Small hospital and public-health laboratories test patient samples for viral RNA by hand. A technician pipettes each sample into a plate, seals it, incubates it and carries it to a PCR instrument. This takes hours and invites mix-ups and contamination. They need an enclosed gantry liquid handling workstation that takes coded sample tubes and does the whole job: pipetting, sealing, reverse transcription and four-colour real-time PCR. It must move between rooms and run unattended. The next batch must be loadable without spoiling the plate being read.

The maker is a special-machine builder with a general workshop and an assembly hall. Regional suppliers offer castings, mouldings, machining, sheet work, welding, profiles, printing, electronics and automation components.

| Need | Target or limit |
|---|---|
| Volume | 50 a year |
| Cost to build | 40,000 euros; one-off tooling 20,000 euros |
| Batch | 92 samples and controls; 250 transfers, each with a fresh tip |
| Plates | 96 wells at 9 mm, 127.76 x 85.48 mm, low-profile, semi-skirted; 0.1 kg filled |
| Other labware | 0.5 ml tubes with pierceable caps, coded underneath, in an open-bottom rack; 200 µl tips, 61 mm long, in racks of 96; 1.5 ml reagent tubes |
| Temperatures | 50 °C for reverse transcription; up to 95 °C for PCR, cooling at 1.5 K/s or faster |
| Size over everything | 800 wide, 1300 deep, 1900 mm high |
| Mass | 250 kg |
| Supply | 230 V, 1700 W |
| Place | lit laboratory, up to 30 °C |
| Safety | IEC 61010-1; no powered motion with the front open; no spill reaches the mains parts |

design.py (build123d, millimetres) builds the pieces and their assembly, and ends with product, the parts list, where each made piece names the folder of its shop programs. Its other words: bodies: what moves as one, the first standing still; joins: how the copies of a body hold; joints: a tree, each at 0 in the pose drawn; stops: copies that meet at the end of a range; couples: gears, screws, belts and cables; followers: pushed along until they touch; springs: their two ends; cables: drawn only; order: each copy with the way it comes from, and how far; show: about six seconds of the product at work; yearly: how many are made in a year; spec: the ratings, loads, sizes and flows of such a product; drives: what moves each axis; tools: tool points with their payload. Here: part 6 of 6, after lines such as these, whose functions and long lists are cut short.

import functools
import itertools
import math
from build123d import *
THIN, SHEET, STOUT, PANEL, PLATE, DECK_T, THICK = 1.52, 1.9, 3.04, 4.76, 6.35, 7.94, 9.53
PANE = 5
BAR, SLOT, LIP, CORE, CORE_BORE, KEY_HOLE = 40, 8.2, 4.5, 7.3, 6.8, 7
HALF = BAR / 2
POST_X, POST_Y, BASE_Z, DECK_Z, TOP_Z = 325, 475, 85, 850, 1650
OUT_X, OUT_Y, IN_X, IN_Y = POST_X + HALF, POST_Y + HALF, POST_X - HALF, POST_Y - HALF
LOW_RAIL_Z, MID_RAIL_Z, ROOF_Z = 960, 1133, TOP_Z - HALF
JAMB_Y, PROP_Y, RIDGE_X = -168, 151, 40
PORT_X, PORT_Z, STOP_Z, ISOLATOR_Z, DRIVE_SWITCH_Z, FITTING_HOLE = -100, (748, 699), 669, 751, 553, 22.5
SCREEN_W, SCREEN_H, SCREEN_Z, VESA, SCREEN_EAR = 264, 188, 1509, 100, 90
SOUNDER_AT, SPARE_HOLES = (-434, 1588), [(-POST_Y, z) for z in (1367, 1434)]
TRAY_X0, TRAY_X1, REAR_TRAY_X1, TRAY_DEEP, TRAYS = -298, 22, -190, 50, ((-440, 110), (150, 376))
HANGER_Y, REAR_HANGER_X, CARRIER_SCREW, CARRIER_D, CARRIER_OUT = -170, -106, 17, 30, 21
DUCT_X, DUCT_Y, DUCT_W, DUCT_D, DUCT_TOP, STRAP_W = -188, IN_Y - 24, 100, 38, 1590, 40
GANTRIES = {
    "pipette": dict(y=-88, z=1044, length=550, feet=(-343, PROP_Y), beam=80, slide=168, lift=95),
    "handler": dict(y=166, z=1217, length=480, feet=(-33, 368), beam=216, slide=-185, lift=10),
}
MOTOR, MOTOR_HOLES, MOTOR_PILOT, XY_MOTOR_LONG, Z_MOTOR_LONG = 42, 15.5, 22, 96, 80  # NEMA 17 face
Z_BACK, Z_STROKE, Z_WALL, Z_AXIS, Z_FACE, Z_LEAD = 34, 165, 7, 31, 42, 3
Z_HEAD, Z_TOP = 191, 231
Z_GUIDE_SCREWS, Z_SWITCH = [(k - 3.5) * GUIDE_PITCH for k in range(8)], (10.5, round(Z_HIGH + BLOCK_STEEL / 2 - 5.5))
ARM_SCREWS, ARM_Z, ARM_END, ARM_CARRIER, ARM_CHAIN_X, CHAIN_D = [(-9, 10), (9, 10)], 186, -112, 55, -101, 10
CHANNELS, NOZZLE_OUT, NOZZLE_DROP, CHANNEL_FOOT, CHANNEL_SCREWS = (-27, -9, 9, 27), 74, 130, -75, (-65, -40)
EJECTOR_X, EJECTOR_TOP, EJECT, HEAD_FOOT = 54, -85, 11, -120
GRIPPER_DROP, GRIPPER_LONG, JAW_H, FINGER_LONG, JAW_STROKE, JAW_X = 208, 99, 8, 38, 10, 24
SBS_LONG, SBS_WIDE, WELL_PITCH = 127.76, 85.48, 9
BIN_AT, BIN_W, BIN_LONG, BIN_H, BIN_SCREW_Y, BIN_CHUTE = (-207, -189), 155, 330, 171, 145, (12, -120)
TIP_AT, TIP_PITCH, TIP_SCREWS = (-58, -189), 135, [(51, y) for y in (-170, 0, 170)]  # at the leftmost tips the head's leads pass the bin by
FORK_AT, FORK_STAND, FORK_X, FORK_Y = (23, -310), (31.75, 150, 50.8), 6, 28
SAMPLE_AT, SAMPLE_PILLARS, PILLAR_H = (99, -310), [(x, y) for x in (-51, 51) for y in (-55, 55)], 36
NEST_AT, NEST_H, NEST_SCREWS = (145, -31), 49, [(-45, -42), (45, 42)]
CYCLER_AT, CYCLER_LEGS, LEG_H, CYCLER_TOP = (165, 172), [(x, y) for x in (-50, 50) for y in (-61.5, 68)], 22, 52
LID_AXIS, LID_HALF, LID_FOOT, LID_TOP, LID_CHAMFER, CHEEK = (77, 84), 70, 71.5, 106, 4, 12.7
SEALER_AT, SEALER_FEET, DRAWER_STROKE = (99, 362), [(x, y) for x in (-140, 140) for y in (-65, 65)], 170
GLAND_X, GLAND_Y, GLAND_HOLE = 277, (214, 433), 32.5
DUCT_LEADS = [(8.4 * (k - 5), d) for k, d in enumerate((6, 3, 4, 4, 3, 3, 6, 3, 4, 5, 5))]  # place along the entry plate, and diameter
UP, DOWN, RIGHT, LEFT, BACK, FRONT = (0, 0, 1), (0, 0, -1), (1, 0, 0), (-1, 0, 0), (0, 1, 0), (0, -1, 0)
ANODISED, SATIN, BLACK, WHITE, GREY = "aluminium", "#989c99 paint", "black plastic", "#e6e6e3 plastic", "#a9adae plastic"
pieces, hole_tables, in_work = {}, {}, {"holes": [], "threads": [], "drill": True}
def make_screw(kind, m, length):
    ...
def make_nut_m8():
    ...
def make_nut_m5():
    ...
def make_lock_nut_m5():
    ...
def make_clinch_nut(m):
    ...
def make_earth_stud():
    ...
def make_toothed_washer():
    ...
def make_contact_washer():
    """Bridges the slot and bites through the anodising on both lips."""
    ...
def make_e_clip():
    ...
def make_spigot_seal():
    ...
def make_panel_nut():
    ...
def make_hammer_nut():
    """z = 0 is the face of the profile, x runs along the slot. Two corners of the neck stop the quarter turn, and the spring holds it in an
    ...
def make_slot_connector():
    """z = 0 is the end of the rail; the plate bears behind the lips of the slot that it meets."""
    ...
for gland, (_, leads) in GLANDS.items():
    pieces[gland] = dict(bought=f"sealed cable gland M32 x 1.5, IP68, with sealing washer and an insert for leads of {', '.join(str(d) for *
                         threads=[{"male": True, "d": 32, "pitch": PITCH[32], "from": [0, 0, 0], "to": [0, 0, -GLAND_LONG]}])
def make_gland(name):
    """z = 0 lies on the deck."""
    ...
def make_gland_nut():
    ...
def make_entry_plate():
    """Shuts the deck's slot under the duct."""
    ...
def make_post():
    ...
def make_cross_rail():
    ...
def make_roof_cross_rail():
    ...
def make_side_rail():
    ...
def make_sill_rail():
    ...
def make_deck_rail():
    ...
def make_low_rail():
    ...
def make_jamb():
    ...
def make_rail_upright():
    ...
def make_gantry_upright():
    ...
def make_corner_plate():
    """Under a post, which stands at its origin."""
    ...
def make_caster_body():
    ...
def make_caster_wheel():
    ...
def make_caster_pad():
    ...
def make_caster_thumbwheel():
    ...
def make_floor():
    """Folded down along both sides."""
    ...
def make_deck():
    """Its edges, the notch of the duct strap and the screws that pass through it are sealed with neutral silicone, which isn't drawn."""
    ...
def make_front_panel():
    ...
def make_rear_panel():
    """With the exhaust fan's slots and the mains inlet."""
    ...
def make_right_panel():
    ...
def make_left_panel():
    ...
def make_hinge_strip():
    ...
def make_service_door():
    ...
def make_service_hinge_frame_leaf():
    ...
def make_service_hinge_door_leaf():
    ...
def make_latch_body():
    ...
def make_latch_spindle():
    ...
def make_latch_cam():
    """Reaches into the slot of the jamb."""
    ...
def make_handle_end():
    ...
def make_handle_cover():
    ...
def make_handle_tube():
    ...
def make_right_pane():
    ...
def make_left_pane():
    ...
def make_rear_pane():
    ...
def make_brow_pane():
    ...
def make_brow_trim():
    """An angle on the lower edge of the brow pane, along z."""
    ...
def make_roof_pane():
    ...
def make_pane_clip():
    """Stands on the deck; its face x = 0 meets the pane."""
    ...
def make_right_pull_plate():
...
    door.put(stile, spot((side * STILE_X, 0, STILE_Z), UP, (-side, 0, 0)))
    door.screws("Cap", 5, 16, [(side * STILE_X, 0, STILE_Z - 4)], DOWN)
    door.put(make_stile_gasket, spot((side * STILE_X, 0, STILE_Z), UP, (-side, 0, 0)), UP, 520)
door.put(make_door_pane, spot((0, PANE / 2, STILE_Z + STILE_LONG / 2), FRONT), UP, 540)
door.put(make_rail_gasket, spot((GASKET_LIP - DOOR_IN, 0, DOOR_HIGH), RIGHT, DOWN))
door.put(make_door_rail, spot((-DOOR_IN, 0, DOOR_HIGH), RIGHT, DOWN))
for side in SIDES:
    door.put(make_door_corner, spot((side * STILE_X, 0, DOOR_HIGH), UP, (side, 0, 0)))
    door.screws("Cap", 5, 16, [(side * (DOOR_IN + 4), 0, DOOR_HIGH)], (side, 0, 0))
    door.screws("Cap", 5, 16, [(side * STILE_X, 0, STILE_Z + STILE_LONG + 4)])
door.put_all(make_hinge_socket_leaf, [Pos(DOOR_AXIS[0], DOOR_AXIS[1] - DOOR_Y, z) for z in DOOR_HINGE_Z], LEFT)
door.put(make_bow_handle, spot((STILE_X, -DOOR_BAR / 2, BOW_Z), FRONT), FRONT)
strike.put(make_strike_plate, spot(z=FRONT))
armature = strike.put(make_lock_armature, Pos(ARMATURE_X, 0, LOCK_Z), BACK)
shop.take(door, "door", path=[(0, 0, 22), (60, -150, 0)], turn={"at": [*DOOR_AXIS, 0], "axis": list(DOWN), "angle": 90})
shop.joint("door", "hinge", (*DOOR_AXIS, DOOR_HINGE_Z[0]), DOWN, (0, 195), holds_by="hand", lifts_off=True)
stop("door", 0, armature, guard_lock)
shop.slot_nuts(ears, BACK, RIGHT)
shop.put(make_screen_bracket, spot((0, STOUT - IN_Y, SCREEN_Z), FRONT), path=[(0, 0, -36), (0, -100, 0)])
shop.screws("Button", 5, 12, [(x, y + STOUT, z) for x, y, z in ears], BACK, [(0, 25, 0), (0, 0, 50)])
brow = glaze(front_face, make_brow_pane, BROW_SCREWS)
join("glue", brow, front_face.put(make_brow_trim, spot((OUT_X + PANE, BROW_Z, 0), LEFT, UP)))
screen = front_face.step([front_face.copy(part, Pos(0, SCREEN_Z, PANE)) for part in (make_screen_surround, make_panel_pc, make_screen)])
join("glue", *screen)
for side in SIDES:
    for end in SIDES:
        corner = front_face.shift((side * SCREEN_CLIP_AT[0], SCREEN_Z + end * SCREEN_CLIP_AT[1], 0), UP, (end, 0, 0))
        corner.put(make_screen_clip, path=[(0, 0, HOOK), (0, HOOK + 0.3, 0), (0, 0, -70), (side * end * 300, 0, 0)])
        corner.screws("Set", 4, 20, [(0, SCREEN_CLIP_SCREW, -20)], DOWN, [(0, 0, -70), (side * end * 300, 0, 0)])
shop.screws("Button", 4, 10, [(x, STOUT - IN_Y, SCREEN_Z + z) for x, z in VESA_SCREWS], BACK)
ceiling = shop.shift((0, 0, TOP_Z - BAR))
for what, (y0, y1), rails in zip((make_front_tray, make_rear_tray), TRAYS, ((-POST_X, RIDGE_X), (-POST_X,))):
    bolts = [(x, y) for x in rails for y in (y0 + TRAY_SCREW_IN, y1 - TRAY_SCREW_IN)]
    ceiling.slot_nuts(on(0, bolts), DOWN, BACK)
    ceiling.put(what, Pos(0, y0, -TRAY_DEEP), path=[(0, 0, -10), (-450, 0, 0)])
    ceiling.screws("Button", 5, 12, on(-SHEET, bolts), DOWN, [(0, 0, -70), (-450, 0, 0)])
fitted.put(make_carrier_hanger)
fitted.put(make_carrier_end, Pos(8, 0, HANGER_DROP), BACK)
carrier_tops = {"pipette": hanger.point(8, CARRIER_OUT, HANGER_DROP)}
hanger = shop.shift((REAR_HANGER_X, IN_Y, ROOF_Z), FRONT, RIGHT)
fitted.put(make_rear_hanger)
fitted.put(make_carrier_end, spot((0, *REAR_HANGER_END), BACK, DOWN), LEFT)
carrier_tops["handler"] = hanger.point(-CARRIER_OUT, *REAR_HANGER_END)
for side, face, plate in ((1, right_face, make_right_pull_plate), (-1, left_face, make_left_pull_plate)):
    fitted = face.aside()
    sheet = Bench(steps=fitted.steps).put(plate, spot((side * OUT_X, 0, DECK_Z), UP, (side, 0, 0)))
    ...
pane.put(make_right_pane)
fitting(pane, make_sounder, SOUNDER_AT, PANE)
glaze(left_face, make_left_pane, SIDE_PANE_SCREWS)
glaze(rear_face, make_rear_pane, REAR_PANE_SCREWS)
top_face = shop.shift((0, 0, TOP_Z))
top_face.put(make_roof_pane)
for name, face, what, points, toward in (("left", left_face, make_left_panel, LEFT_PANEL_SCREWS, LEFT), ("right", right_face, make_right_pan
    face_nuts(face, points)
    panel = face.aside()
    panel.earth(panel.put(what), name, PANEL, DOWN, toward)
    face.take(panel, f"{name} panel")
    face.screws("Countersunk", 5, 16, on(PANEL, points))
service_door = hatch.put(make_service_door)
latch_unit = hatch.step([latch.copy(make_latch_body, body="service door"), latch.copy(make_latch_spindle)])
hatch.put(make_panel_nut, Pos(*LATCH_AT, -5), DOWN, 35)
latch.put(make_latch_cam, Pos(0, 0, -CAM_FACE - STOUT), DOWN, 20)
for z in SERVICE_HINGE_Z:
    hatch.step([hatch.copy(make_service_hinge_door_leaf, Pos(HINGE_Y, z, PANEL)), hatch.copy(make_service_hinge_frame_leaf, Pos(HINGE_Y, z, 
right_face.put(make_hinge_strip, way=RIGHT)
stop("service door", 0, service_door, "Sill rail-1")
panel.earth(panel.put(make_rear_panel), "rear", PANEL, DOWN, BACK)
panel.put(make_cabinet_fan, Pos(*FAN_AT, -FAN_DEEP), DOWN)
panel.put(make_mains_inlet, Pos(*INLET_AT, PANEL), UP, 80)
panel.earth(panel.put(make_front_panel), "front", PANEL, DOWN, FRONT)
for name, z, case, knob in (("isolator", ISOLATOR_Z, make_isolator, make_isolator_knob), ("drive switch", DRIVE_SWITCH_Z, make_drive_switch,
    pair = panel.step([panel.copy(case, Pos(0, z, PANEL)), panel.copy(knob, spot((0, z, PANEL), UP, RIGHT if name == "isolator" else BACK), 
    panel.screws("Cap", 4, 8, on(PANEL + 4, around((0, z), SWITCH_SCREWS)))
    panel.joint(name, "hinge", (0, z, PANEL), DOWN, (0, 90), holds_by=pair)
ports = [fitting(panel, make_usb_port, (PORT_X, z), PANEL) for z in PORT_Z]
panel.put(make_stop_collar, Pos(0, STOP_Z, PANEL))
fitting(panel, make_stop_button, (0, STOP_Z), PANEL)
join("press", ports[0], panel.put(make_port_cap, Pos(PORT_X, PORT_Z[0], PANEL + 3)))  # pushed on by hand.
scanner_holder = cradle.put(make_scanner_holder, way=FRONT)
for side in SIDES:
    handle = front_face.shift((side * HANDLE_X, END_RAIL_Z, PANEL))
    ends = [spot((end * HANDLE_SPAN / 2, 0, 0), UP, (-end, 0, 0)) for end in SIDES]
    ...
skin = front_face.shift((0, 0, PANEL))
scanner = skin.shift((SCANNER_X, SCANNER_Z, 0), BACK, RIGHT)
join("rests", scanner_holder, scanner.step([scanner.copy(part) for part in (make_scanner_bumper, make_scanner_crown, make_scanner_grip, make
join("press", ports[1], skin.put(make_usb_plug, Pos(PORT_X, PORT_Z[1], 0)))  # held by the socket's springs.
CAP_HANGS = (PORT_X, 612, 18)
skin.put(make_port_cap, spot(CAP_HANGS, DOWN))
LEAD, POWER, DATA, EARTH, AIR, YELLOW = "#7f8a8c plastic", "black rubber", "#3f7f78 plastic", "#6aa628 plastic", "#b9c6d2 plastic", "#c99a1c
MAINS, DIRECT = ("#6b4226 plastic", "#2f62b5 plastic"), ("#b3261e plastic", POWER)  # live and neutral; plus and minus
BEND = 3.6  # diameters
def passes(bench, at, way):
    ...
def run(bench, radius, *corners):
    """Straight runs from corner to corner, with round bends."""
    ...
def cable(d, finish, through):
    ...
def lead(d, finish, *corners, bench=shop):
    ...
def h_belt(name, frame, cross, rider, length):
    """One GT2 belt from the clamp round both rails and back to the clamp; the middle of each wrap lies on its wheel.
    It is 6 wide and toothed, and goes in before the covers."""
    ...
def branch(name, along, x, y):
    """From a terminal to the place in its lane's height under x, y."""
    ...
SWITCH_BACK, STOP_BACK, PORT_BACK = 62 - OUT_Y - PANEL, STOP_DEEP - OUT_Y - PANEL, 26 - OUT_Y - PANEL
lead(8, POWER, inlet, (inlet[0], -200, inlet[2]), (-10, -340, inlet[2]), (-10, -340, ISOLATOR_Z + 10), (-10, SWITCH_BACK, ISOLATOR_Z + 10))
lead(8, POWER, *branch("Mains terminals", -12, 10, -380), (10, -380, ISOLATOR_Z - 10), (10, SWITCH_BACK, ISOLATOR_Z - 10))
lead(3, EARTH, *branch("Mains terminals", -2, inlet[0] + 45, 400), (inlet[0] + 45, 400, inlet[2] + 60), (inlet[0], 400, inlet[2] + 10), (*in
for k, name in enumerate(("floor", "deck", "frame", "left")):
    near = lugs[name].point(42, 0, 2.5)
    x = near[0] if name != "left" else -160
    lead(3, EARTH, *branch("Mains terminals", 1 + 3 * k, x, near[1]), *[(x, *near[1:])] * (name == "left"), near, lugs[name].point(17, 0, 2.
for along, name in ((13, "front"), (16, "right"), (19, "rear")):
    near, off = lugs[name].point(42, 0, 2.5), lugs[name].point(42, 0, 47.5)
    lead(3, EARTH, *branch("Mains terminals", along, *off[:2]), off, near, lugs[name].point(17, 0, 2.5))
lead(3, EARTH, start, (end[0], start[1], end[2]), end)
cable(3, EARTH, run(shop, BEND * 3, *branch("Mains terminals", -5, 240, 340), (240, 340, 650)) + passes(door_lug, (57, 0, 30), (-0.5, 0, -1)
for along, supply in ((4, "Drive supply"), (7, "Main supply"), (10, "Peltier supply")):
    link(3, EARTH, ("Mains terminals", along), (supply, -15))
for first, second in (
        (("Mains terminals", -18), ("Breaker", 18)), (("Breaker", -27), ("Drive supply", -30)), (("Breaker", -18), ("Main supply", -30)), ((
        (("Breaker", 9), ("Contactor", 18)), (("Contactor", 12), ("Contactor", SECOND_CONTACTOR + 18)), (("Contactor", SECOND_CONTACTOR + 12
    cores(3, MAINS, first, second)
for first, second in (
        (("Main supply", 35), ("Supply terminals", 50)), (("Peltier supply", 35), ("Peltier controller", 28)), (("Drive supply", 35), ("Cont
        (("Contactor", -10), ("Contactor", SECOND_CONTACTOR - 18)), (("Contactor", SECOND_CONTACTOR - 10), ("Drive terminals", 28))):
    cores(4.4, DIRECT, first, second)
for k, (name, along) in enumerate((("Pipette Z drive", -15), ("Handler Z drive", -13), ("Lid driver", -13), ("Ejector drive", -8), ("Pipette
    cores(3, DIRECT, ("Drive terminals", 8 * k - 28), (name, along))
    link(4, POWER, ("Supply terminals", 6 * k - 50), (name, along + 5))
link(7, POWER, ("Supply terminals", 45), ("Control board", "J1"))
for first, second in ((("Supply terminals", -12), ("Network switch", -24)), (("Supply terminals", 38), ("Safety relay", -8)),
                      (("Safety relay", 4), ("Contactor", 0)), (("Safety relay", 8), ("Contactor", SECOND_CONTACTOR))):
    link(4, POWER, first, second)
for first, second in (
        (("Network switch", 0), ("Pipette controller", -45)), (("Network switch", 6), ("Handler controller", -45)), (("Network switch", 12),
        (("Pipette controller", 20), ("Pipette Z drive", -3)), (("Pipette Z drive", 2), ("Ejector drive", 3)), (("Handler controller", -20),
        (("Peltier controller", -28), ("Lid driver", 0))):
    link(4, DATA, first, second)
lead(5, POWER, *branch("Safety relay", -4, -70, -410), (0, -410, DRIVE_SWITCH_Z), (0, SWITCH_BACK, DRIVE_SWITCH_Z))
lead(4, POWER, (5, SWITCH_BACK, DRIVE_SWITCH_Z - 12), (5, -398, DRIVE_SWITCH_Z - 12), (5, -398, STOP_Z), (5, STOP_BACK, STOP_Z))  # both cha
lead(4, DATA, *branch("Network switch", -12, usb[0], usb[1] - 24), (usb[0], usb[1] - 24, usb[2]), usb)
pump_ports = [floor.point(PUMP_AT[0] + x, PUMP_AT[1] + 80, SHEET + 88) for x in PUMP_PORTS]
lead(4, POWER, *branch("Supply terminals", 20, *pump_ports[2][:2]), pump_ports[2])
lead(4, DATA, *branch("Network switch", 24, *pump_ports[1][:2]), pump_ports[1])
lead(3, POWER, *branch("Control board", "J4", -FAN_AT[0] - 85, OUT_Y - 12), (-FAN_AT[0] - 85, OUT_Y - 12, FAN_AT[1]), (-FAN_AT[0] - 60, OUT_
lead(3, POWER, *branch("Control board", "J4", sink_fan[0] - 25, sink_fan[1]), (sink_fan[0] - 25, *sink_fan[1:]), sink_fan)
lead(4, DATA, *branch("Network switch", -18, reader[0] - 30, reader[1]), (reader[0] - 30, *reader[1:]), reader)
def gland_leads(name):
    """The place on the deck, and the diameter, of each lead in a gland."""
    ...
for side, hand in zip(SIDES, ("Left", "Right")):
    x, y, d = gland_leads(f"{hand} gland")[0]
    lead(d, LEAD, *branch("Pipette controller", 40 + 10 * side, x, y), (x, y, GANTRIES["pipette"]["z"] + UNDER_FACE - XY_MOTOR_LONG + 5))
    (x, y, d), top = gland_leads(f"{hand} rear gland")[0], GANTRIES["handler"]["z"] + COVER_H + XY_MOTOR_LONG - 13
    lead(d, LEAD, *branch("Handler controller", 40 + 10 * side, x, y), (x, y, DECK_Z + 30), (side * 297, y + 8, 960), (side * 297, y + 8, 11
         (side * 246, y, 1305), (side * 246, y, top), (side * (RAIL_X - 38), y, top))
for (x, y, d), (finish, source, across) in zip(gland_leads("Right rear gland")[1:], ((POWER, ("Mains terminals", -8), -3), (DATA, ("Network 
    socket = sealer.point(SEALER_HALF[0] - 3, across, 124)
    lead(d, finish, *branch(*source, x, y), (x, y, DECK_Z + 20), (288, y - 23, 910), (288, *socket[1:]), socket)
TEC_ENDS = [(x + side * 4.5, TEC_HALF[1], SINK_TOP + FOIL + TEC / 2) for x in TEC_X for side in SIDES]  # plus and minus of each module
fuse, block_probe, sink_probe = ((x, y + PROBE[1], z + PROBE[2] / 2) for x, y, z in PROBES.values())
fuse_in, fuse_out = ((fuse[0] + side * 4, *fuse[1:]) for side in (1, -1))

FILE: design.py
for finish, first, second, turn in ((POWER, *TEC_ENDS[1:3], 44), (POWER, *TEC_ENDS[5:7], 44), (DIRECT[0], fuse_out, TEC_ENDS[0], 48), (DIRECT[0], fuse_out, TEC_ENDS[4], 50)):
    lead(2, finish, first, (first[0], turn, first[2]), (second[0], turn, second[2]), second, bench=cycler)
for k, ((x, y, d), finish, end) in enumerate(zip(gland_leads("Cycler gland"), (DIRECT[0], POWER, DATA, DATA, POWER), (fuse_in, TEC_ENDS[3], sink_probe, block_probe, TEC_ENDS[7]))):
    lead(d, finish, *branch("Peltier controller", 6 * k - 18, x, y), (x, y, DECK_Z + 14), cycler.point(end[0], 56, 14), cycler.point(end[0], 56, end[2]), cycler.point(*end))
(x, y, d), can = gland_leads("Left gland")[1], cycler.point(MOTOR_FACE - LID_MOTOR_LONG, *LID_AXIS)
lead(d, POWER, *branch("Lid driver", 10, x, y), (x, y, DECK_Z + 24), (can[0] - 26, can[1], DECK_Z + 24), (can[0] - 26, *can[1:]), can)
(x, y, d), pad = gland_leads("Heater gland")[0], rt.point(62, -10, LEG_H + PLATE + RT_PAD / 2)
lead(d, POWER, *branch("Control board", "J3", x, y), (x, y, pad[2]), (x, *pad[1:]), pad)
(x, y, d), barrier = gland_leads("Barrier gland")[0], fork.point(FORK_X, FORK_Y + 37, FORK_STAND[2] + 6)
lead(d, POWER, *branch("Pipette controller", -20, x, y), (x, y, barrier[2]), barrier)
lid_frame = cycler.shift(body="cycler lid")
for (x, y, d), (along, up), (finish, source, low, end) in zip(gland_leads("Right gland")[1:], LID_LEADS, (
        (POWER, ("Control board", "J2"), 55, 53), (DATA, ("Network switch", 27), 60, 53), (POWER, ("Control board", "J2"), 42, 64))):  # optics twice, platen
    beside = LID_HALF + 24 + x - GLAND_X
    cable(d, finish, run(shop, BEND * d, *branch(*source, x, y), (x, y, DECK_Z + 24), (x - 12, y - 81, DECK_Z + 24), (x - 12, y - 81, DECK_Z + low))
          + run(lid_frame, BEND * d, (beside, -12, up), (beside, along, up), (end, along, up)))

# Behind the front right post
*to_ports, to_relay, to_magnet, to_sounder = gland_leads("Post gland")
for k, (z, (*down, d)) in enumerate(zip(PORT_Z, to_ports)):
    out = (SCREEN_W / 2 - 6, -468 - 7 * k, SCREEN_Z + 76)
    cable(d, YELLOW, run(shop, 50, out, (160, *out[1:]), (230, -442, 1550 - 3 * k), (*down, 1450), (*down, 1400))
          + run(shop, BEND * d, (*down, 1000), (*down, 795 - 8 * k), (PORT_X, down[1], 795 - 8 * k), (PORT_X, down[1], z), (PORT_X, PORT_BACK, z)))

for (x, y, d), source, across in ((to_relay, ("Safety relay", 0), 2), (to_magnet, ("Control board", "J8"), -3)):
    plug = lock.point(across - 20, PANEL + 45 + across, 62)
    lead(d, POWER, *branch(*source, x, y), (x, y, plug[2] + 22), (*plug[:2], plug[2] + 22), plug)
x, y, d = to_sounder
lead(d, POWER, *branch("Control board", "J5", x, y), (x, y, SOUNDER_AT[1] - 50), (x, SOUNDER_AT[0], SOUNDER_AT[1] - 25), (x, *SOUNDER_AT), (OUT_X + PANE - 30, *SOUNDER_AT))

# Up the duct, and under the roof
TRAY_Z = TOP_Z - BAR - TRAY_DEEP + SHEET + 4
DUCT_LANES = iter([DUCT_X + x for x, _ in DUCT_LEADS])


def riser(source, top):
    """From a terminal, or from the pressure unit, up the duct."""
    x = next(DUCT_LANES)
    start = branch(*source, x, DUCT_Y) if source else [pump_ports[0], (*pump_ports[0][:2], 380), (-140, DUCT_Y, 380), (x, DUCT_Y, 380)]
    return [*start, (x, DUCT_Y, top)]


def along_the_trays(source, to):
    corners = riser(source, TOP_Z - 22)
    x = corners[-1][0] - 46
    return [*corners, (x, 340, TOP_Z - 22), (x, 260, TRAY_Z), (x, to[1], TRAY_Z), (-90, to[1], TRAY_Z), (-30, to[1], to[2] + 33), (*to[:2], to[2] + 33), to]


def straight_over(source, to):
    return [*riser(source, TOP_Z - 6), (*to[:2], TOP_Z - 6), to]


# Through the carriers to the Z units, and through the Z chains to the tools. Carriers and chains are drawn as round cables, and the carriers' links as a rib wound round them.
# Both come down into their Z units. The handler's hangs behind all of its strokes; it is 600 long, and the farthest corner takes 590.
# Its links stop at a radius of 50, so it stands up from the arm before it falls, and its slack hangs 40 or more over the beam wherever the slide is.
CARRIER_AT, CHAIN_AT = (ARM_END + CARRIER_OUT, ARM_CARRIER - Z_AXIS - MOTOR / 2), (ARM_CHAIN_X, 16 - Z_AXIS - MOTOR / 2)
CARRIER_LOOPS = {"pipette": (91.5, 1340, [(-110, -95, 1340), (-110, 49, 1340)], 1340), "handler": (50, 1350, [(-213, 265, 1350), (-213, 265, 1468)], 1468)}  # radius of the bends, and their corners
CHAIN_FOOT, IN_CHAIN, LINK = (HEAD_CHAIN[0], HEAD_CHAIN[1] - 8, -16), [(2, 0), (-2, 0), (0, 3), (0, -3)], 11


def rib(stations):
    """Wound round the carrier between those stations, one turn a link."""
    turns, side, along = [], Vector(RIGHT), 2 * LINK
    for (_, start, first), (_, end, last) in zip(stations, stations[1:]):
        path = Spline(Vector(start), Vector(end), tangents=[Vector(first), Vector(last)])
        while along < path.length:
            ahead = path % (along / path.length)
            side = ahead.cross(side).normalized()
            turns += passes(shop, path @ (along / path.length) + side * (CARRIER_D / 2 - 0.5), ahead.cross(side) + ahead * LINK / (math.pi * CARRIER_D))
            along += LINK / 4
        along -= path.length
    cable(4, POWER, turns)


def wire_gantry(name, unit, head, overhead, z_drive, to_tool):
    """to_tool lists (diameter, finish, source, corners on the tool)."""
    (x, y), (radius, first, loop, last) = CARRIER_AT, CARRIER_LOOPS[name]
    start, end, level = carrier_tops[name], unit.point(x, y, ARM_Z), ARM_Z - 44
    slack = run(shop, radius, start, (*start[:2], first), *loop, (*end[:2], last), end)[:-2]
    cable(CARRIER_D, POWER, slack + run(unit, 0, (x, y, ARM_Z + 13), (x, y, ARM_Z)))
    rib(slack)
    crest, span = ARM_Z + 45 + (Z_STROKE - GANTRIES[name]["lift"]) / 2, HEAD_CHAIN[0] - CHAIN_AT[0]
    chain = run(unit, span / 2, (*CHAIN_AT, ARM_Z), (*CHAIN_AT, crest), (HEAD_CHAIN[0], 16 - Z_FACE, crest), (HEAD_CHAIN[0], 16 - Z_FACE, crest - span / 2 - 2)) + passes(head, (*HEAD_CHAIN, -16), FRONT)
    cable(CHAIN_D, POWER, chain)

    def carried(d, source, across, offset, *corners):
        """From the cabinet, into the carrier at across from its middle, out of it at offset, and on over the Z unit."""
        mouth, out = (start[0], start[1] + across, start[2] + 12), (x + offset[0], y + offset[1])
        return run(shop, BEND * d, *overhead(source, mouth)) + slack[1:] + run(unit, BEND * d, (*out, ARM_Z + 13), (*out, level), *corners)

    socket = Z_TOP + Z_MOTOR_LONG - 13
    to_plug = [(x, 70, level), (0, 70, level), (0, 70, socket), (0, 38 - Z_AXIS, socket)] if Z_PLUGS[name] == BACK else [(64, y + 8, level), (64, -Z_AXIS, socket), (38, -Z_AXIS, socket)]
    cable(6, LEAD, carried(6, (z_drive, 15), -9, (0, 8), *to_plug))
    cable(3, POWER, carried(3, (z_drive, 8), -4, (8, 0), (x + 8, 25, level), (Z_SWITCH[0], 25, level), (Z_SWITCH[0], 25, Z_SWITCH[1]), (Z_SWITCH[0], 14, Z_SWITCH[1])))
    for k, ((d, finish, source, corners), (across, back)) in enumerate(zip(to_tool, IN_CHAIN)):
        feeds = (CHAIN_AT[0] + across, CHAIN_AT[1] + back)
        over_unit = carried(d, source, 3.6 * k, (across, back - 6), (*feeds, level), (*feeds, ARM_Z - 8))
        cable(d, finish, over_unit + chain[1:] + run(head, BEND * d, CHAIN_FOOT, *corners))


for (name, sizes), (frame, cross, rider, _, _) in zip(GANTRIES.items(), (pipette, handler)):
    h_belt(name, frame, cross, rider, sizes["length"])
manifold, side_of_gripper, to_boot = (MANIFOLD_Y, PLATE + NOZZLE_Z), (-19, -GRIPPER_DROP - 25, -Z_FACE - Z_BACK), [(HEAD_CHAIN[0], PLUG_BOOT, -16)]
wire_gantry("pipette", *pipette[-2:], along_the_trays, "Pipette Z drive", [
    (4, DATA, ("Control board", "J6"), to_boot),
    (4, AIR, None, [(CHAIN_FOOT[0], -19, -16), (-66, -19, -16), (-66, MANIFOLD_Y, 8), (-66, *manifold), (CHANNELS[0] - 16, *manifold)]),
    (3, LEAD, ("Control board", "J7"), to_boot),
    (3, POWER, ("Ejector drive", 8), to_boot)])
wire_gantry("handler", *handler[-2:], straight_over, "Handler Z drive", [
    (4, DATA, ("Handler controller", -8), [(CHAIN_FOOT[0], side_of_gripper[1], -16), (-42, *side_of_gripper[1:]), side_of_gripper])])
for k, (finish, source) in enumerate(((POWER, ("Supply terminals", 32)), (DATA, ("Network switch", 18)))):  # to the panel PC, along the rear roof rail and the ridge rail
    x, z, socket = RIDGE_X - HALF - 6 - 6 * k, ROOF_Z - 18 - 6 * k, SCREEN_Z + 63 + 12 * k
    lead(5, finish, *riser(source, z), (x, DUCT_Y, z), (x, 370, ROOF_Z), (x, -230, ROOF_Z), (-112, -390, socket), (-112, -IN_Y, socket))

# From the head plug: a lead to each valve and each pressure sensor, to the ejector motor and to the level sensor
head, socket = pipette[-1], PLATE + CHANNEL_FACE + 4
for k, x in enumerate(CHANNELS):
    for finish, y, row in ((POWER, -43, VALVE_SOCKET[1] - 2 - 3 * k), (LEAD, -50, SENSOR_SOCKET[1] - 2 - 3 * k)):
        lead(2, finish, (PLUG_SIDE, y, -4 - 5 * k), (-56, y, -4 - 5 * k), (-56, row, socket + 9), (x, row, socket + 9), (x, row, socket), bench=head)
for y, corners in ((-62, [(EJECTOR_X, -55, socket + 13), (EJECTOR_X, -55, PLATE + NOZZLE_Z + 14)]), (-67, [(74, -67, socket + 13), (74, -67, -7), (52, -82, -7), (52, HEAD_FOOT + 14, -7)])):
    lead(3, POWER, (PLUG_SIDE, y, -12), (-60, y, -12), (-60, y, socket + 13), *corners, bench=head)

# The scanner's lead, and the tethers of the port caps
COIL_TURNS, COIL_PITCH, COIL_R = 32, 6.5, 8.5
coil = shop.shift((-305, -640, 153), (0.83, 0, -0.55), BACK)
turns = [passes(coil, (COIL_R * math.cos(a), COIL_R * math.sin(a), a / math.tau * COIL_PITCH), (-math.sin(a), math.cos(a), COIL_PITCH / math.tau / COIL_R))[0]
         for a in (k * math.tau / 4 for k in range(4 * COIL_TURNS + 1))]
cable(4, POWER, passes(scanner.shift(BOOT_AT, BOOT_WAY), (0, 0, BOOT_LONG), UP) + passes(shop, (-203, -668, 548), (-0.45, 0.1, -0.9)) + passes(shop, (-255, -655, 400), (-0.2, 0.05, -1))
      + passes(shop, (-292, -636, 195), (-0.15, 0.05, -1)) + turns + passes(shop, (-100, -622, 62), (0.05, 0.5, 1)) + passes(shop, (-100, -564, 267), UP)
      + passes(shop, (-100, -603, 562), UP) + passes(shop, (-100, -582, 660), (0, 0.4, 1)) + passes(skin, (PORT_X, PORT_Z[1], 52), DOWN))
cable(1.2, GREY, passes(skin, (PORT_X, PORT_Z[0] - 3.5, 16.5), (0, -1, 0.3)) + passes(skin, (PORT_X, PORT_Z[0] - 26, 19), (0, -1, -0.2))
      + passes(skin, (PORT_X, PORT_Z[0] - 34, 9), DOWN) + passes(skin, (PORT_X, PORT_Z[0] - 15, 1.5), BACK))
lead(1.2, GREY, (PORT_X, PORT_Z[1] - 15, 1.5), (PORT_X, CAP_HANGS[1] + 3.5, CAP_HANGS[2] - 13.5), bench=skin)


# ---------------------------------------------------------------- at work


def nozzles_over(x, y, off=WELL_PITCH / 2):
    """The pipetting gantry's axes when its nozzles stand over four wells in the middle of a station."""
    return {"pipette X": y + off + Z_BACK + NOZZLE_OUT - GANTRIES["pipette"]["beam"], "pipette Y": x + off - GANTRIES["pipette"]["slide"]}


def gripper_over(x, y):
    return {"handler X": y - GANTRIES["handler"]["beam"], "handler Y": x - GANTRIES["handler"]["slide"]}


if __name__ == "__main__":
    assembly = Compound(children=[
        *[at * make_post() for at in places["Post"]],  # Post
        *[at * make_cross_rail() for at in places["Cross rail"]],  # Cross rail
        *[at * make_slot_connector() for at in places["Slot connector"]],  # Slot connector
        *[at * make_side_rail() for at in places["Side rail"]],  # Side rail
        *[at * make_deck_rail() for at in places["Deck rail"]],  # Deck rail
        places["Jamb"][0] * make_jamb(),  # Jamb-1
        places["Sill rail"][0] * make_sill_rail(),  # Sill rail-1
        *[at * make_hammer_nut() for at in places["Hammer nut"]],  # Hammer nut
        *[at * make_corner_plate() for at in places["Corner plate"]],  # Corner plate
        *[at * make_caster_body() for at in places["Caster body"]],  # Caster body
        *[at * make_caster_wheel() for at in places["Caster wheel"]],  # Caster wheel
        *[at * make_caster_pad() for at in places["Caster pad"]],  # Caster pad
        *[at * make_caster_thumbwheel() for at in places["Caster thumbwheel"]],  # Caster thumbwheel
        places["Floor"][0] * make_floor(),  # Floor-1
        *[at * make_clinch_nut(4) for at in places["Clinch nut M4"]],  # Clinch nut M4
        *[at * make_earth_stud() for at in places["Earth stud"]],  # Earth stud
        *[at * make_toothed_washer() for at in places["Toothed washer"]],  # Toothed washer
        *[at * make_earth_lug() for at in places["Earth lug"]],  # Earth lug
        *[at * make_nut_m5() for at in places["Nut M5"]],  # Nut M5
        places["Pressure unit"][0] * make_pressure_unit(),  # Pressure unit-1
        places["Backplate"][0] * make_backplate(),  # Backplate-1
        *[at * make_clinch_nut(3) for at in places["Clinch nut M3"]],  # Clinch nut M3
        *[at * make_loom_ring() for at in places["Loom ring"]],  # Loom ring
        *[at * make_din_rail() for at in places["DIN rail"]],  # DIN rail
        places["Pipette Z drive"][0] * make_module("Pipette Z drive"),  # Pipette Z drive-1
        places["Handler Z drive"][0] * make_module("Handler Z drive"),  # Handler Z drive-1
        places["Lid driver"][0] * make_module("Lid driver"),  # Lid driver-1
        places["Ejector drive"][0] * make_module("Ejector drive"),  # Ejector drive-1
        places["Peltier controller"][0] * make_module("Peltier controller"),  # Peltier controller-1
        places["Network switch"][0] * make_module("Network switch"),  # Network switch-1
        places["Supply terminals"][0] * make_module("Supply terminals"),  # Supply terminals-1
        places["Drive terminals"][0] * make_module("Drive terminals"),  # Drive terminals-1
        places["Safety relay"][0] * make_module("Safety relay"),  # Safety relay-1
        *[at * make_module("Contactor") for at in places["Contactor"]],  # Contactor
        places["Breaker"][0] * make_module("Breaker"),  # Breaker-1
        places["Mains terminals"][0] * make_module("Mains terminals"),  # Mains terminals-1
        places["Pipette controller"][0] * make_module("Pipette controller"),  # Pipette controller-1
        places["Handler controller"][0] * make_module("Handler controller"),  # Handler controller-1
        places["Drive supply"][0] * make_module("Drive supply"),  # Drive supply-1
        places["Main supply"][0] * make_module("Main supply"),  # Main supply-1
        places["Peltier supply"][0] * make_module("Peltier supply"),  # Peltier supply-1
        *[at * make_board_spacer() for at in places["Board spacer"]],  # Board spacer
        places["Control board"][0] * make_control_board(),  # Control board-1
        places["Deck"][0] * make_deck(),  # Deck-1
        *[at * make_long_dowel() for at in places["Long dowel"]],  # Long dowel
        places["Left gland"][0] * make_gland("Left gland"),  # Left gland-1
        places["Right gland"][0] * make_gland("Right gland"),  # Right gland-1
        places["Left rear gland"][0] * make_gland("Left rear gland"),  # Left rear gland-1
        places["Right rear gland"][0] * make_gland("Right rear gland"),  # Right rear gland-1
        places["Heater gland"][0] * make_gland("Heater gland"),  # Heater gland-1
        places["Cycler gland"][0] * make_gland("Cycler gland"),  # Cycler gland-1
        places["Barrier gland"][0] * make_gland("Barrier gland"),  # Barrier gland-1
        places["Post gland"][0] * make_gland("Post gland"),  # Post gland-1
        *[at * make_gland_nut() for at in places["Gland nut"]],  # Gland nut
        places["Entry plate"][0] * make_entry_plate(),  # Entry plate-1
        *[at * make_pane_clip() for at in places["Pane clip"]],  # Pane clip
        places["Rail upright"][0] * make_rail_upright(),  # Rail upright-1
        *[at * make_gantry_upright() for at in places["Gantry upright"]],  # Gantry upright
        places["Low rail"][0] * make_low_rail(),  # Low rail-1
        places["Contact washer"][0] * make_contact_washer(),  # Contact washer-1
        *[at * make_bin_wall() for at in places["Bin wall"]],  # Bin wall
        places["Waste drawer"][0] * make_waste_drawer(),  # Waste drawer-1
        places["Drawer front"][0] * make_drawer_front(),  # Drawer front-1
        *[at * make_bow_handle() for at in places["Bow handle"]],  # Bow handle
        places["Bin lid"][0] * make_bin_lid(),  # Bin lid-1
        *[at * make_clinch_nut(5) for at in places["Clinch nut M5"]],  # Clinch nut M5
        *[at * make_drawer_buffer() for at in places["Drawer buffer"]],  # Drawer buffer
        *[at * make_buffer() for at in places["Buffer"]],  # Buffer
        places["Chute ring"][0] * make_chute_ring(),  # Chute ring-1
        places["Tip rack nest"][0] * make_tip_rack_nest(),  # Tip rack nest-1
        *[at * make_tip_box() for at in places["Tip box"]],  # Tip box
        *[at * make_tip_tray() for at in places["Tip tray"]],  # Tip tray
        places["Sensor stand"][0] * make_sensor_stand(),  # Sensor stand-1
        places["Tip light barrier"][0] * make_tip_light_barrier(),  # Tip light barrier-1
        places["Sample nest"][0] * make_sample_nest(),  # Sample nest-1
        *[at * make_pillar() for at in places["Pillar"]],  # Pillar
        places["Rack reader"][0] * make_rack_reader(),  # Rack reader-1
        places["Reader glass"][0] * make_reader_glass(),  # Reader glass-1
        places["Reader gasket"][0] * make_reader_gasket(),  # Reader gasket-1
        places["Sample rack"][0] * make_sample_rack(),  # Sample rack-1
        places["Hold down plate"][0] * make_hold_down_plate(),  # Hold down plate-1
        *[at * make_thumb_screw() for at in places["Thumb screw"]],  # Thumb screw
        places["Reagent holder"][0] * make_reagent_holder(),  # Reagent holder-1
        *[at * make_dowel() for at in places["Dowel"]],  # Dowel
        places["Spring plunger"][0] * make_spring_plunger(),  # Spring plunger-1
        places["Reagent block"][0] * make_reagent_block(),  # Reagent block-1
        *[at * make_reagent_tube() for at in places["Reagent tube"]],  # Reagent tube
        places["Nest base"][0] * make_nest_base(),  # Nest base-1
        places["Plate nest"][0] * make_plate_nest(),  # Plate nest-1
        places["PCR plate"][0] * make_pcr_plate(),  # PCR plate-1
        places["Heat sink"][0] * make_heat_sink(),  # Heat sink-1
        *[at * make_temperature_probe() for at in places["Temperature probe"]],  # Temperature probe
        places["Peltier gasket"][0] * make_peltier_gasket(),  # Peltier gasket-1
        *[at * make_graphite_foil() for at in places["Graphite foil"]],  # Graphite foil
        *[at * make_peltier_module() for at in places["Peltier module"]],  # Peltier module
        *[at * make_well_block() for at in places["Well block"]],  # Well block
        places["Thermal fuse"][0] * make_thermal_fuse(),  # Thermal fuse-1
        *[at * make_disc_spring() for at in places["Disc spring"]],  # Disc spring
        places["Cycler base"][0] * make_cycler_base(),  # Cycler base-1
        *[at * make_lifter_spring() for at in places["Lifter spring"]],  # Lifter spring
        places["Plate lifter"][0] * make_plate_lifter(),  # Plate lifter-1
        *[at * make_shoulder_screw() for at in places["Shoulder screw"]],  # Shoulder screw
        places["Cycler lid"][0] * make_cycler_lid(),  # Cycler lid-1
        places["Lid bush"][0] * make_lid_bush(),  # Lid bush-1
        places["Optics head"][0] * make_optics_head(),  # Optics head-1
        places["Optics fan"][0] * make_optics_fan(),  # Optics fan-1
        *[at * make_platen_spacer() for at in places["Platen spacer"]],  # Platen spacer
        places["Lid platen"][0] * make_lid_platen(),  # Lid platen-1
        places["Platen mat"][0] * make_platen_mat(),  # Platen mat-1
        *[at * make_lid_grommet() for at in places["Lid grommet"]],  # Lid grommet
        places["Motor cheek"][0] * make_motor_cheek(),  # Motor cheek-1
        places["Lid motor"][0] * make_lid_motor(),  # Lid motor-1
        places["Lid motor shaft"][0] * make_lid_motor_shaft(),  # Lid motor shaft-1
        places["Lid key"][0] * make_lid_key(),  # Lid key-1
        places["Pin cheek"][0] * make_pin_cheek(),  # Pin cheek-1
        places["Lid pin"][0] * make_lid_pin(),  # Lid pin-1
        places["Sink shroud"][0] * make_sink_shroud(),  # Sink shroud-1
        *[at * make_insert_m4() for at in places["Insert M4"]],  # Insert M4
        *[at * make_shroud_gasket() for at in places["Shroud gasket"]],  # Shroud gasket
        places["Sink fan"][0] * make_sink_fan(),  # Sink fan-1
        *[at * make_leg() for at in places["Leg"]],  # Leg
        places["RT base"][0] * make_rt_base(),  # RT base-1
        places["RT heater"][0] * make_rt_heater(),  # RT heater-1
        places["Sealer base"][0] * make_sealer_base(),  # Sealer base-1

        places["Sealer"][0] * make_sealer(),  # Sealer-1
        places["Sealer drawer"][0] * make_sealer_drawer(),  # Sealer drawer-1
        *[at * make_upright_cap() for at in places["Upright cap"]],  # Upright cap
        *[at * make_adjuster_stud() for at in places["Adjuster stud"]],  # Adjuster stud
        *[at * make_adjuster_socket() for at in places["Adjuster socket"]],  # Adjuster socket
        *[at * make_nut_m8() for at in places["Nut M8"]],  # Nut M8
        *[at * make_adjuster_plate() for at in places["Adjuster plate"]],  # Adjuster plate
        *[at * make_adjuster_block() for at in places["Adjuster block"]],  # Adjuster block
        *[at * make_beam() for at in places["Beam"]],  # Beam
        *[at * make_guide_rail() for at in places["Guide rail"]],  # Guide rail
        *[at * make_guide_block() for at in places["Guide block"]],  # Guide block
        *[at * make_slide() for at in places["Slide"]],  # Slide
        *[at * make_belt_clamp() for at in places["Belt clamp"]],  # Belt clamp
        *[at * make_z_adapter() for at in places["Z adapter"]],  # Z adapter
        *[at * make_beam_end() for at in places["Beam end"]],  # Beam end
        *[at * make_idler_hub() for at in places["Idler hub"]],  # Idler hub
        *[at * make_idler_wheel() for at in places["Idler wheel"]],  # Idler wheel
        *[at * make_pipette_x_profile() for at in places["Pipette X profile"]],  # Pipette X profile
        *[at * make_left_end_cap() for at in places["Left end cap"]],  # Left end cap
        *[at * make_idler_fork() for at in places["Idler fork"]],  # Idler fork
        *[at * make_lower_motor_housing() for at in places["Lower motor housing"]],  # Lower motor housing
        *[at * make_xy_motor() for at in places["XY motor"]],  # XY motor
        *[at * make_xy_motor_shaft() for at in places["XY motor shaft"]],  # XY motor shaft
        *[at * make_pulley() for at in places["Pulley"]],  # Pulley
        *[at * make_pipette_x_cover() for at in places["Pipette X cover"]],  # Pipette X cover
        *[at * make_right_end_cap() for at in places["Right end cap"]],  # Right end cap
        *[at * make_z_body() for at in places["Z body"]],  # Z body
        *[at * make_z_guide_rail() for at in places["Z guide rail"]],  # Z guide rail
        *[at * make_z_guide_block() for at in places["Z guide block"]],  # Z guide block
        *[at * make_coupling_housing() for at in places["Coupling housing"]],  # Coupling housing
        *[at * make_bearing_inner_ring() for at in places["Bearing inner ring"]],  # Bearing inner ring
        *[at * make_bearing_outer_ring() for at in places["Bearing outer ring"]],  # Bearing outer ring
        *[at * make_bearing_retainer() for at in places["Bearing retainer"]],  # Bearing retainer
        *[at * make_nut_block() for at in places["Nut block"]],  # Nut block
        *[at * make_ball_screw() for at in places["Ball screw"]],  # Ball screw
        *[at * make_ball_nut() for at in places["Ball nut"]],  # Ball nut
        *[at * make_lock_nut_m5() for at in places["Lock nut M5"]],  # Lock nut M5
        *[at * make_coupling() for at in places["Coupling"]],  # Coupling
        *[at * make_z_motor() for at in places["Z motor"]],  # Z motor
        *[at * make_z_motor_shaft() for at in places["Z motor shaft"]],  # Z motor shaft
        *[at * make_z_stop() for at in places["Z stop"]],  # Z stop
        *[at * make_home_switch() for at in places["Home switch"]],  # Home switch
        places["Head plate"][0] * make_head_plate(),  # Head plate-1
        places["Level sensor"][0] * make_level_sensor(),  # Level sensor-1
        *[at * make_channel_body() for at in places["Channel body"]],  # Channel body
        *[at * make_channel_valve() for at in places["Channel valve"]],  # Channel valve
        places["Ejector rail"][0] * make_ejector_rail(),  # Ejector rail-1
        places["Ejector block"][0] * make_ejector_block(),  # Ejector block-1
        places["Ejector motor"][0] * make_ejector_motor(),  # Ejector motor-1
        places["Ejector rod"][0] * make_ejector_rod(),  # Ejector rod-1
        places["Head plug"][0] * make_head_plug(),  # Head plug-1
        *[at * make_spigot_seal() for at in places["Spigot seal"]],  # Spigot seal
        *[at * make_spigot() for at in places["Spigot"]],  # Spigot
        places["Ejector bar"][0] * make_ejector_bar(),  # Ejector bar-1
        *[at * make_ejector_sleeve() for at in places["Ejector sleeve"]],  # Ejector sleeve
        *[at * make_e_clip() for at in places["E-clip"]],  # E-clip
        *[at * make_chain_end() for at in places["Chain end"]],  # Chain end
        *[at * make_carrier_arm() for at in places["Carrier arm"]],  # Carrier arm
        *[at * make_carrier_end() for at in places["Carrier end"]],  # Carrier end
        *[at * make_foot_clamp() for at in places["Foot clamp"]],  # Foot clamp
        places["Air manifold"][0] * make_air_manifold(),  # Air manifold-1
        *[at * make_handler_x_profile() for at in places["Handler X profile"]],  # Handler X profile
        *[at * make_upper_motor_housing() for at in places["Upper motor housing"]],  # Upper motor housing
        *[at * make_handler_x_cover() for at in places["Handler X cover"]],  # Handler X cover
        places["Gripper plate"][0] * make_gripper_plate(),  # Gripper plate-1
        places["Gripper arm"][0] * make_gripper_arm(),  # Gripper arm-1
        places["Gripper"][0] * make_gripper(),  # Gripper-1
        places["Gripper pinion"][0] * make_gripper_pinion(),  # Gripper pinion-1
        *[at * make_gripper_jaw() for at in places["Gripper jaw"]],  # Gripper jaw
        *[at * make_finger() for at in places["Finger"]],  # Finger
        *[at * make_small_dowel() for at in places["Small dowel"]],  # Small dowel
        *[at * make_finger_pad() for at in places["Finger pad"]],  # Finger pad
        *[at * make_roof_cross_rail() for at in places["Roof cross rail"]],  # Roof cross rail
        places["Duct strap"][0] * make_duct_strap(),  # Duct strap-1
        places["Cable duct"][0] * make_cable_duct(),  # Cable duct-1
        places["Lock bracket"][0] * make_lock_bracket(),  # Lock bracket-1
        places["Guard lock"][0] * make_guard_lock(),  # Guard lock-1
        *[at * make_hinge_pin_leaf() for at in places["Hinge pin leaf"]],  # Hinge pin leaf
        *[at * make_hinge_washer() for at in places["Hinge washer"]],  # Hinge washer
        *[at * make_door_rail() for at in places["Door rail"]],  # Door rail
        *[at * make_rail_gasket() for at in places["Rail gasket"]],  # Rail gasket
        *[at * make_door_corner() for at in places["Door corner"]],  # Door corner
        places["Hinge stile"][0] * make_hinge_stile(),  # Hinge stile-1
        *[at * make_stile_gasket() for at in places["Stile gasket"]],  # Stile gasket
        places["Pull stile"][0] * make_pull_stile(),  # Pull stile-1
        places["Door pane"][0] * make_door_pane(),  # Door pane-1
        *[at * make_hinge_socket_leaf() for at in places["Hinge socket leaf"]],  # Hinge socket leaf
        places["Strike plate"][0] * make_strike_plate(),  # Strike plate-1
        places["Lock armature"][0] * make_lock_armature(),  # Lock armature-1
        places["Screen bracket"][0] * make_screen_bracket(),  # Screen bracket-1
        places["Brow pane"][0] * make_brow_pane(),  # Brow pane-1
        places["Brow trim"][0] * make_brow_trim(),  # Brow trim-1
        places["Screen surround"][0] * make_screen_surround(),  # Screen surround-1
        places["Panel PC"][0] * make_panel_pc(),  # Panel PC-1
        places["Screen"][0] * make_screen(),  # Screen-1
        *[at * make_screen_clip() for at in places["Screen clip"]],  # Screen clip
        places["Front tray"][0] * make_front_tray(),  # Front tray-1
        places["Rear tray"][0] * make_rear_tray(),  # Rear tray-1
        places["Carrier hanger"][0] * make_carrier_hanger(),  # Carrier hanger-1
        places["Rear hanger"][0] * make_rear_hanger(),  # Rear hanger-1
        places["Right pull plate"][0] * make_right_pull_plate(),  # Right pull plate-1
        *[at * make_recessed_pull() for at in places["Recessed pull"]],  # Recessed pull
        places["Left pull plate"][0] * make_left_pull_plate(),  # Left pull plate-1
        places["Right pane"][0] * make_right_pane(),  # Right pane-1
        places["Sounder"][0] * make_sounder(),  # Sounder-1
        *[at * make_panel_nut() for at in places["Panel nut"]],  # Panel nut
        places["Left pane"][0] * make_left_pane(),  # Left pane-1
        places["Rear pane"][0] * make_rear_pane(),  # Rear pane-1
        places["Roof pane"][0] * make_roof_pane(),  # Roof pane-1
        places["Left panel"][0] * make_left_panel(),  # Left panel-1
        places["Right panel"][0] * make_right_panel(),  # Right panel-1
        places["Service door"][0] * make_service_door(),  # Service door-1
        places["Latch body"][0] * make_latch_body(),  # Latch body-1
        places["Latch spindle"][0] * make_latch_spindle(),  # Latch spindle-1
        places["Latch cam"][0] * make_latch_cam(),  # Latch cam-1
        *[at * make_service_hinge_door_leaf() for at in places["Service hinge door leaf"]],  # Service hinge door leaf
        *[at * make_service_hinge_frame_leaf() for at in places["Service hinge frame leaf"]],  # Service hinge frame leaf
        places["Hinge strip"][0] * make_hinge_strip(),  # Hinge strip-1
        places["Rear panel"][0] * make_rear_panel(),  # Rear panel-1
        places["Cabinet fan"][0] * make_cabinet_fan(),  # Cabinet fan-1
        places["Mains inlet"][0] * make_mains_inlet(),  # Mains inlet-1
        places["Front panel"][0] * make_front_panel(),  # Front panel-1
        places["Isolator"][0] * make_isolator(),  # Isolator-1
        places["Isolator knob"][0] * make_isolator_knob(),  # Isolator knob-1
        places["Drive switch"][0] * make_drive_switch(),  # Drive switch-1
        places["Drive switch knob"][0] * make_drive_switch_knob(),  # Drive switch knob-1
        *[at * make_usb_port() for at in places["USB port"]],  # USB port
        places["Stop collar"][0] * make_stop_collar(),  # Stop collar-1
        places["Stop button"][0] * make_stop_button(),  # Stop button-1
        *[at * make_port_cap() for at in places["Port cap"]],  # Port cap
        places["Scanner holder"][0] * make_scanner_holder(),  # Scanner holder-1
        *[at * make_handle_tube() for at in places["Handle tube"]],  # Handle tube
        *[at * make_handle_end() for at in places["Handle end"]],  # Handle end
        *[at * make_handle_cover() for at in places["Handle cover"]],  # Handle cover
        places["Scanner bumper"][0] * make_scanner_bumper(),  # Scanner bumper-1
        places["Scanner crown"][0] * make_scanner_crown(),  # Scanner crown-1
        places["Scanner grip"][0] * make_scanner_grip(),  # Scanner grip-1
        places["Scanner sole"][0] * make_scanner_sole(),  # Scanner sole-1
        places["Scanner trigger"][0] * make_scanner_trigger(),  # Scanner trigger-1
        places["Scanner boot"][0] * make_scanner_boot(),  # Scanner boot-1
        places["USB plug"][0] * make_usb_plug(),  # USB plug-1
        *[at * make_screw("Button", 3, 4) for at in places["Button screw M3x4"]],  # Button screw M3x4
        *[at * make_screw("Button", 3, 6) for at in places["Button screw M3x6"]],  # Button screw M3x6
        *[at * make_screw("Button", 3, 8) for at in places["Button screw M3x8"]],  # Button screw M3x8
        *[at * make_screw("Button", 3, 12) for at in places["Button screw M3x12"]],  # Button screw M3x12
        *[at * make_screw("Button", 3, 14) for at in places["Button screw M3x14"]],  # Button screw M3x14
        *[at * make_screw("Button", 3, 16) for at in places["Button screw M3x16"]],  # Button screw M3x16
        *[at * make_screw("Button", 4, 6) for at in places["Button screw M4x6"]],  # Button screw M4x6
        *[at * make_screw("Button", 4, 8) for at in places["Button screw M4x8"]],  # Button screw M4x8
        *[at * make_screw("Button", 4, 10) for at in places["Button screw M4x10"]],  # Button screw M4x10
        places["Button screw M5x8"][0] * make_screw("Button", 5, 8),  # Button screw M5x8-1
        *[at * make_screw("Button", 5, 12) for at in places["Button screw M5x12"]],  # Button screw M5x12
        *[at * make_screw("Button", 5, 16) for at in places["Button screw M5x16"]],  # Button screw M5x16
        *[at * make_screw("Button", 5, 40) for at in places["Button screw M5x40"]],  # Button screw M5x40
        *[at * make_screw("Button", 8, 25) for at in places["Button screw M8x25"]],  # Button screw M8x25
        *[at * make_screw("Cap", 3, 6) for at in places["Cap screw M3x6"]],  # Cap screw M3x6
        *[at * make_screw("Cap", 3, 8) for at in places["Cap screw M3x8"]],  # Cap screw M3x8
        *[at * make_screw("Cap", 3, 10) for at in places["Cap screw M3x10"]],  # Cap screw M3x10
        *[at * make_screw("Cap", 3, 12) for at in places["Cap screw M3x12"]],  # Cap screw M3x12
        *[at * make_screw("Cap", 3, 16) for at in places["Cap screw M3x16"]],  # Cap screw M3x16
        *[at * make_screw("Cap", 3, 20) for at in places["Cap screw M3x20"]],  # Cap screw M3x20
        *[at * make_screw("Cap", 3, 25) for at in places["Cap screw M3x25"]],  # Cap screw M3x25
        *[at * make_screw("Cap", 4, 8) for at in places["Cap screw M4x8"]],  # Cap screw M4x8
        *[at * make_screw("Cap", 4, 10) for at in places["Cap screw M4x10"]],  # Cap screw M4x10
        *[at * make_screw("Cap", 4, 12) for at in places["Cap screw M4x12"]],  # Cap screw M4x12
        *[at * make_screw("Cap", 4, 16) for at in places["Cap screw M4x16"]],  # Cap screw M4x16
        *[at * make_screw("Cap", 4, 20) for at in places["Cap screw M4x20"]],  # Cap screw M4x20
        *[at * make_screw("Cap", 4, 25) for at in places["Cap screw M4x25"]],  # Cap screw M4x25
        *[at * make_screw("Cap", 4, 30) for at in places["Cap screw M4x30"]],  # Cap screw M4x30
        *[at * make_screw("Cap", 4, 35) for at in places["Cap screw M4x35"]],  # Cap screw M4x35
        *[at * make_screw("Cap", 4, 40) for at in places["Cap screw M4x40"]],  # Cap screw M4x40
        *[at * make_screw("Cap", 4, 45) for at in places["Cap screw M4x45"]],  # Cap screw M4x45
        *[at * make_screw("Cap", 5, 16) for at in places["Cap screw M5x16"]],  # Cap screw M5x16
        *[at * make_screw("Cap", 5, 20) for at in places["Cap screw M5x20"]],  # Cap screw M5x20
        *[at * make_screw("Cap", 5, 25) for at in places["Cap screw M5x25"]],  # Cap screw M5x25
        *[at * make_screw("Countersunk", 3, 8) for at in places["Countersunk screw M3x8"]],  # Countersunk screw M3x8
        *[at * make_screw("Countersunk", 3, 12) for at in places["Countersunk screw M3x12"]],  # Countersunk screw M3x12
        *[at * make_screw("Countersunk", 3, 16) for at in places["Countersunk screw M3x16"]],  # Countersunk screw M3x16
        *[at * make_screw("Countersunk", 4, 12) for at in places["Countersunk screw M4x12"]],  # Countersunk screw M4x12
        *[at * make_screw("Countersunk", 4, 16) for at in places["Countersunk screw M4x16"]],  # Countersunk screw M4x16
        *[at * make_screw("Countersunk", 5, 12) for at in places["Countersunk screw M5x12"]],  # Countersunk screw M5x12
        *[at * make_screw("Countersunk", 5, 16) for at in places["Countersunk screw M5x16"]],  # Countersunk screw M5x16
        *[at * make_screw("Countersunk", 5, 20) for at in places["Countersunk screw M5x20"]],  # Countersunk screw M5x20
        *[at * make_screw("Countersunk", 8, 20) for at in places["Countersunk screw M8x20"]],  # Countersunk screw M8x20
        *[at * make_screw("Countersunk", 8, 25) for at in places["Countersunk screw M8x25"]],  # Countersunk screw M8x25
        *[at * make_screw("Set", 3, 5) for at in places["Set screw M3x5"]],  # Set screw M3x5
        *[at * make_screw("Set", 3, 8) for at in places["Set screw M3x8"]],  # Set screw M3x8
        *[at * make_screw("Set", 4, 20) for at in places["Set screw M4x20"]],  # Set screw M4x20
    ])

product = {
    "name": "Enclosed gantry PCR workstation",
    "yearly": 50,
    "pieces": pieces,
    "bodies": bodies,
    "joins": joins,
    "joints": joints,
    "stops": stops,
    "couples": couples,
    "followers": followers,
    "springs": springs,
    "drives": drives,
    "tools": tools,
    "cables": cables,
    "order": order,
    "show": [{"move": move, "seconds": seconds} for move, seconds in (
        (nozzles_over(*TIP_AT, -WELL_PITCH / 2), 0.5), ({"pipette Z": -67.6}, 0.3), ({"pipette Z": 35}, 0.3),
        (nozzles_over(*SAMPLE_AT), 0.4), ({"pipette Z": -68.6}, 0.3), ({"pipette Z": 35}, 0.3),
        ({**nozzles_over(*NEST_AT), "cycler lid": 30}, 0.5), ({"pipette Z": -44.6, "cycler lid": 45}, 0.2), ({"pipette Z": 93, "cycler lid": 60}, 0.4),
        ({**nozzles_over(BIN_AT[0] + BIN_CHUTE[0], BIN_AT[1] + BIN_CHUTE[1], 0), "cycler lid": 90}, 0.7),
        ({**gripper_over(*NEST_AT), "tip ejector": EJECT, "sealer drawer": DRAWER_STROKE}, 0.6), ({"handler Z": -124, "tip ejector": 0}, 0.4), ({"gripper": JAW_STROKE - 1}, 0.2),
        ({"handler Z": -40}, 0.3), (gripper_over(*CYCLER_AT), 0.4), ({"handler Z": -118}, 0.3), ({"gripper": 0}, 0.2), ({"handler Z": 10}, 0.4))],
    "spec": {"size": [None, None, TOP_Z], "grams": 190000,  # The maker gives no mass: this is an estimate.
             "volts": 230, "watts": 1700, "hot": {"Lid platen-1": 105, "RT heater-1": 55},
             "flows": [{"of": "air", "bar": 0.5, "in": pipette[-1].point(CHANNELS[0] - 2, MANIFOLD_Y, PLATE + NOZZLE_Z), "out": pipette[-1].point(x, 1 - NOZZLE_DROP, PLATE + NOZZLE_Z), "bore": 1} for x in CHANNELS]},
}
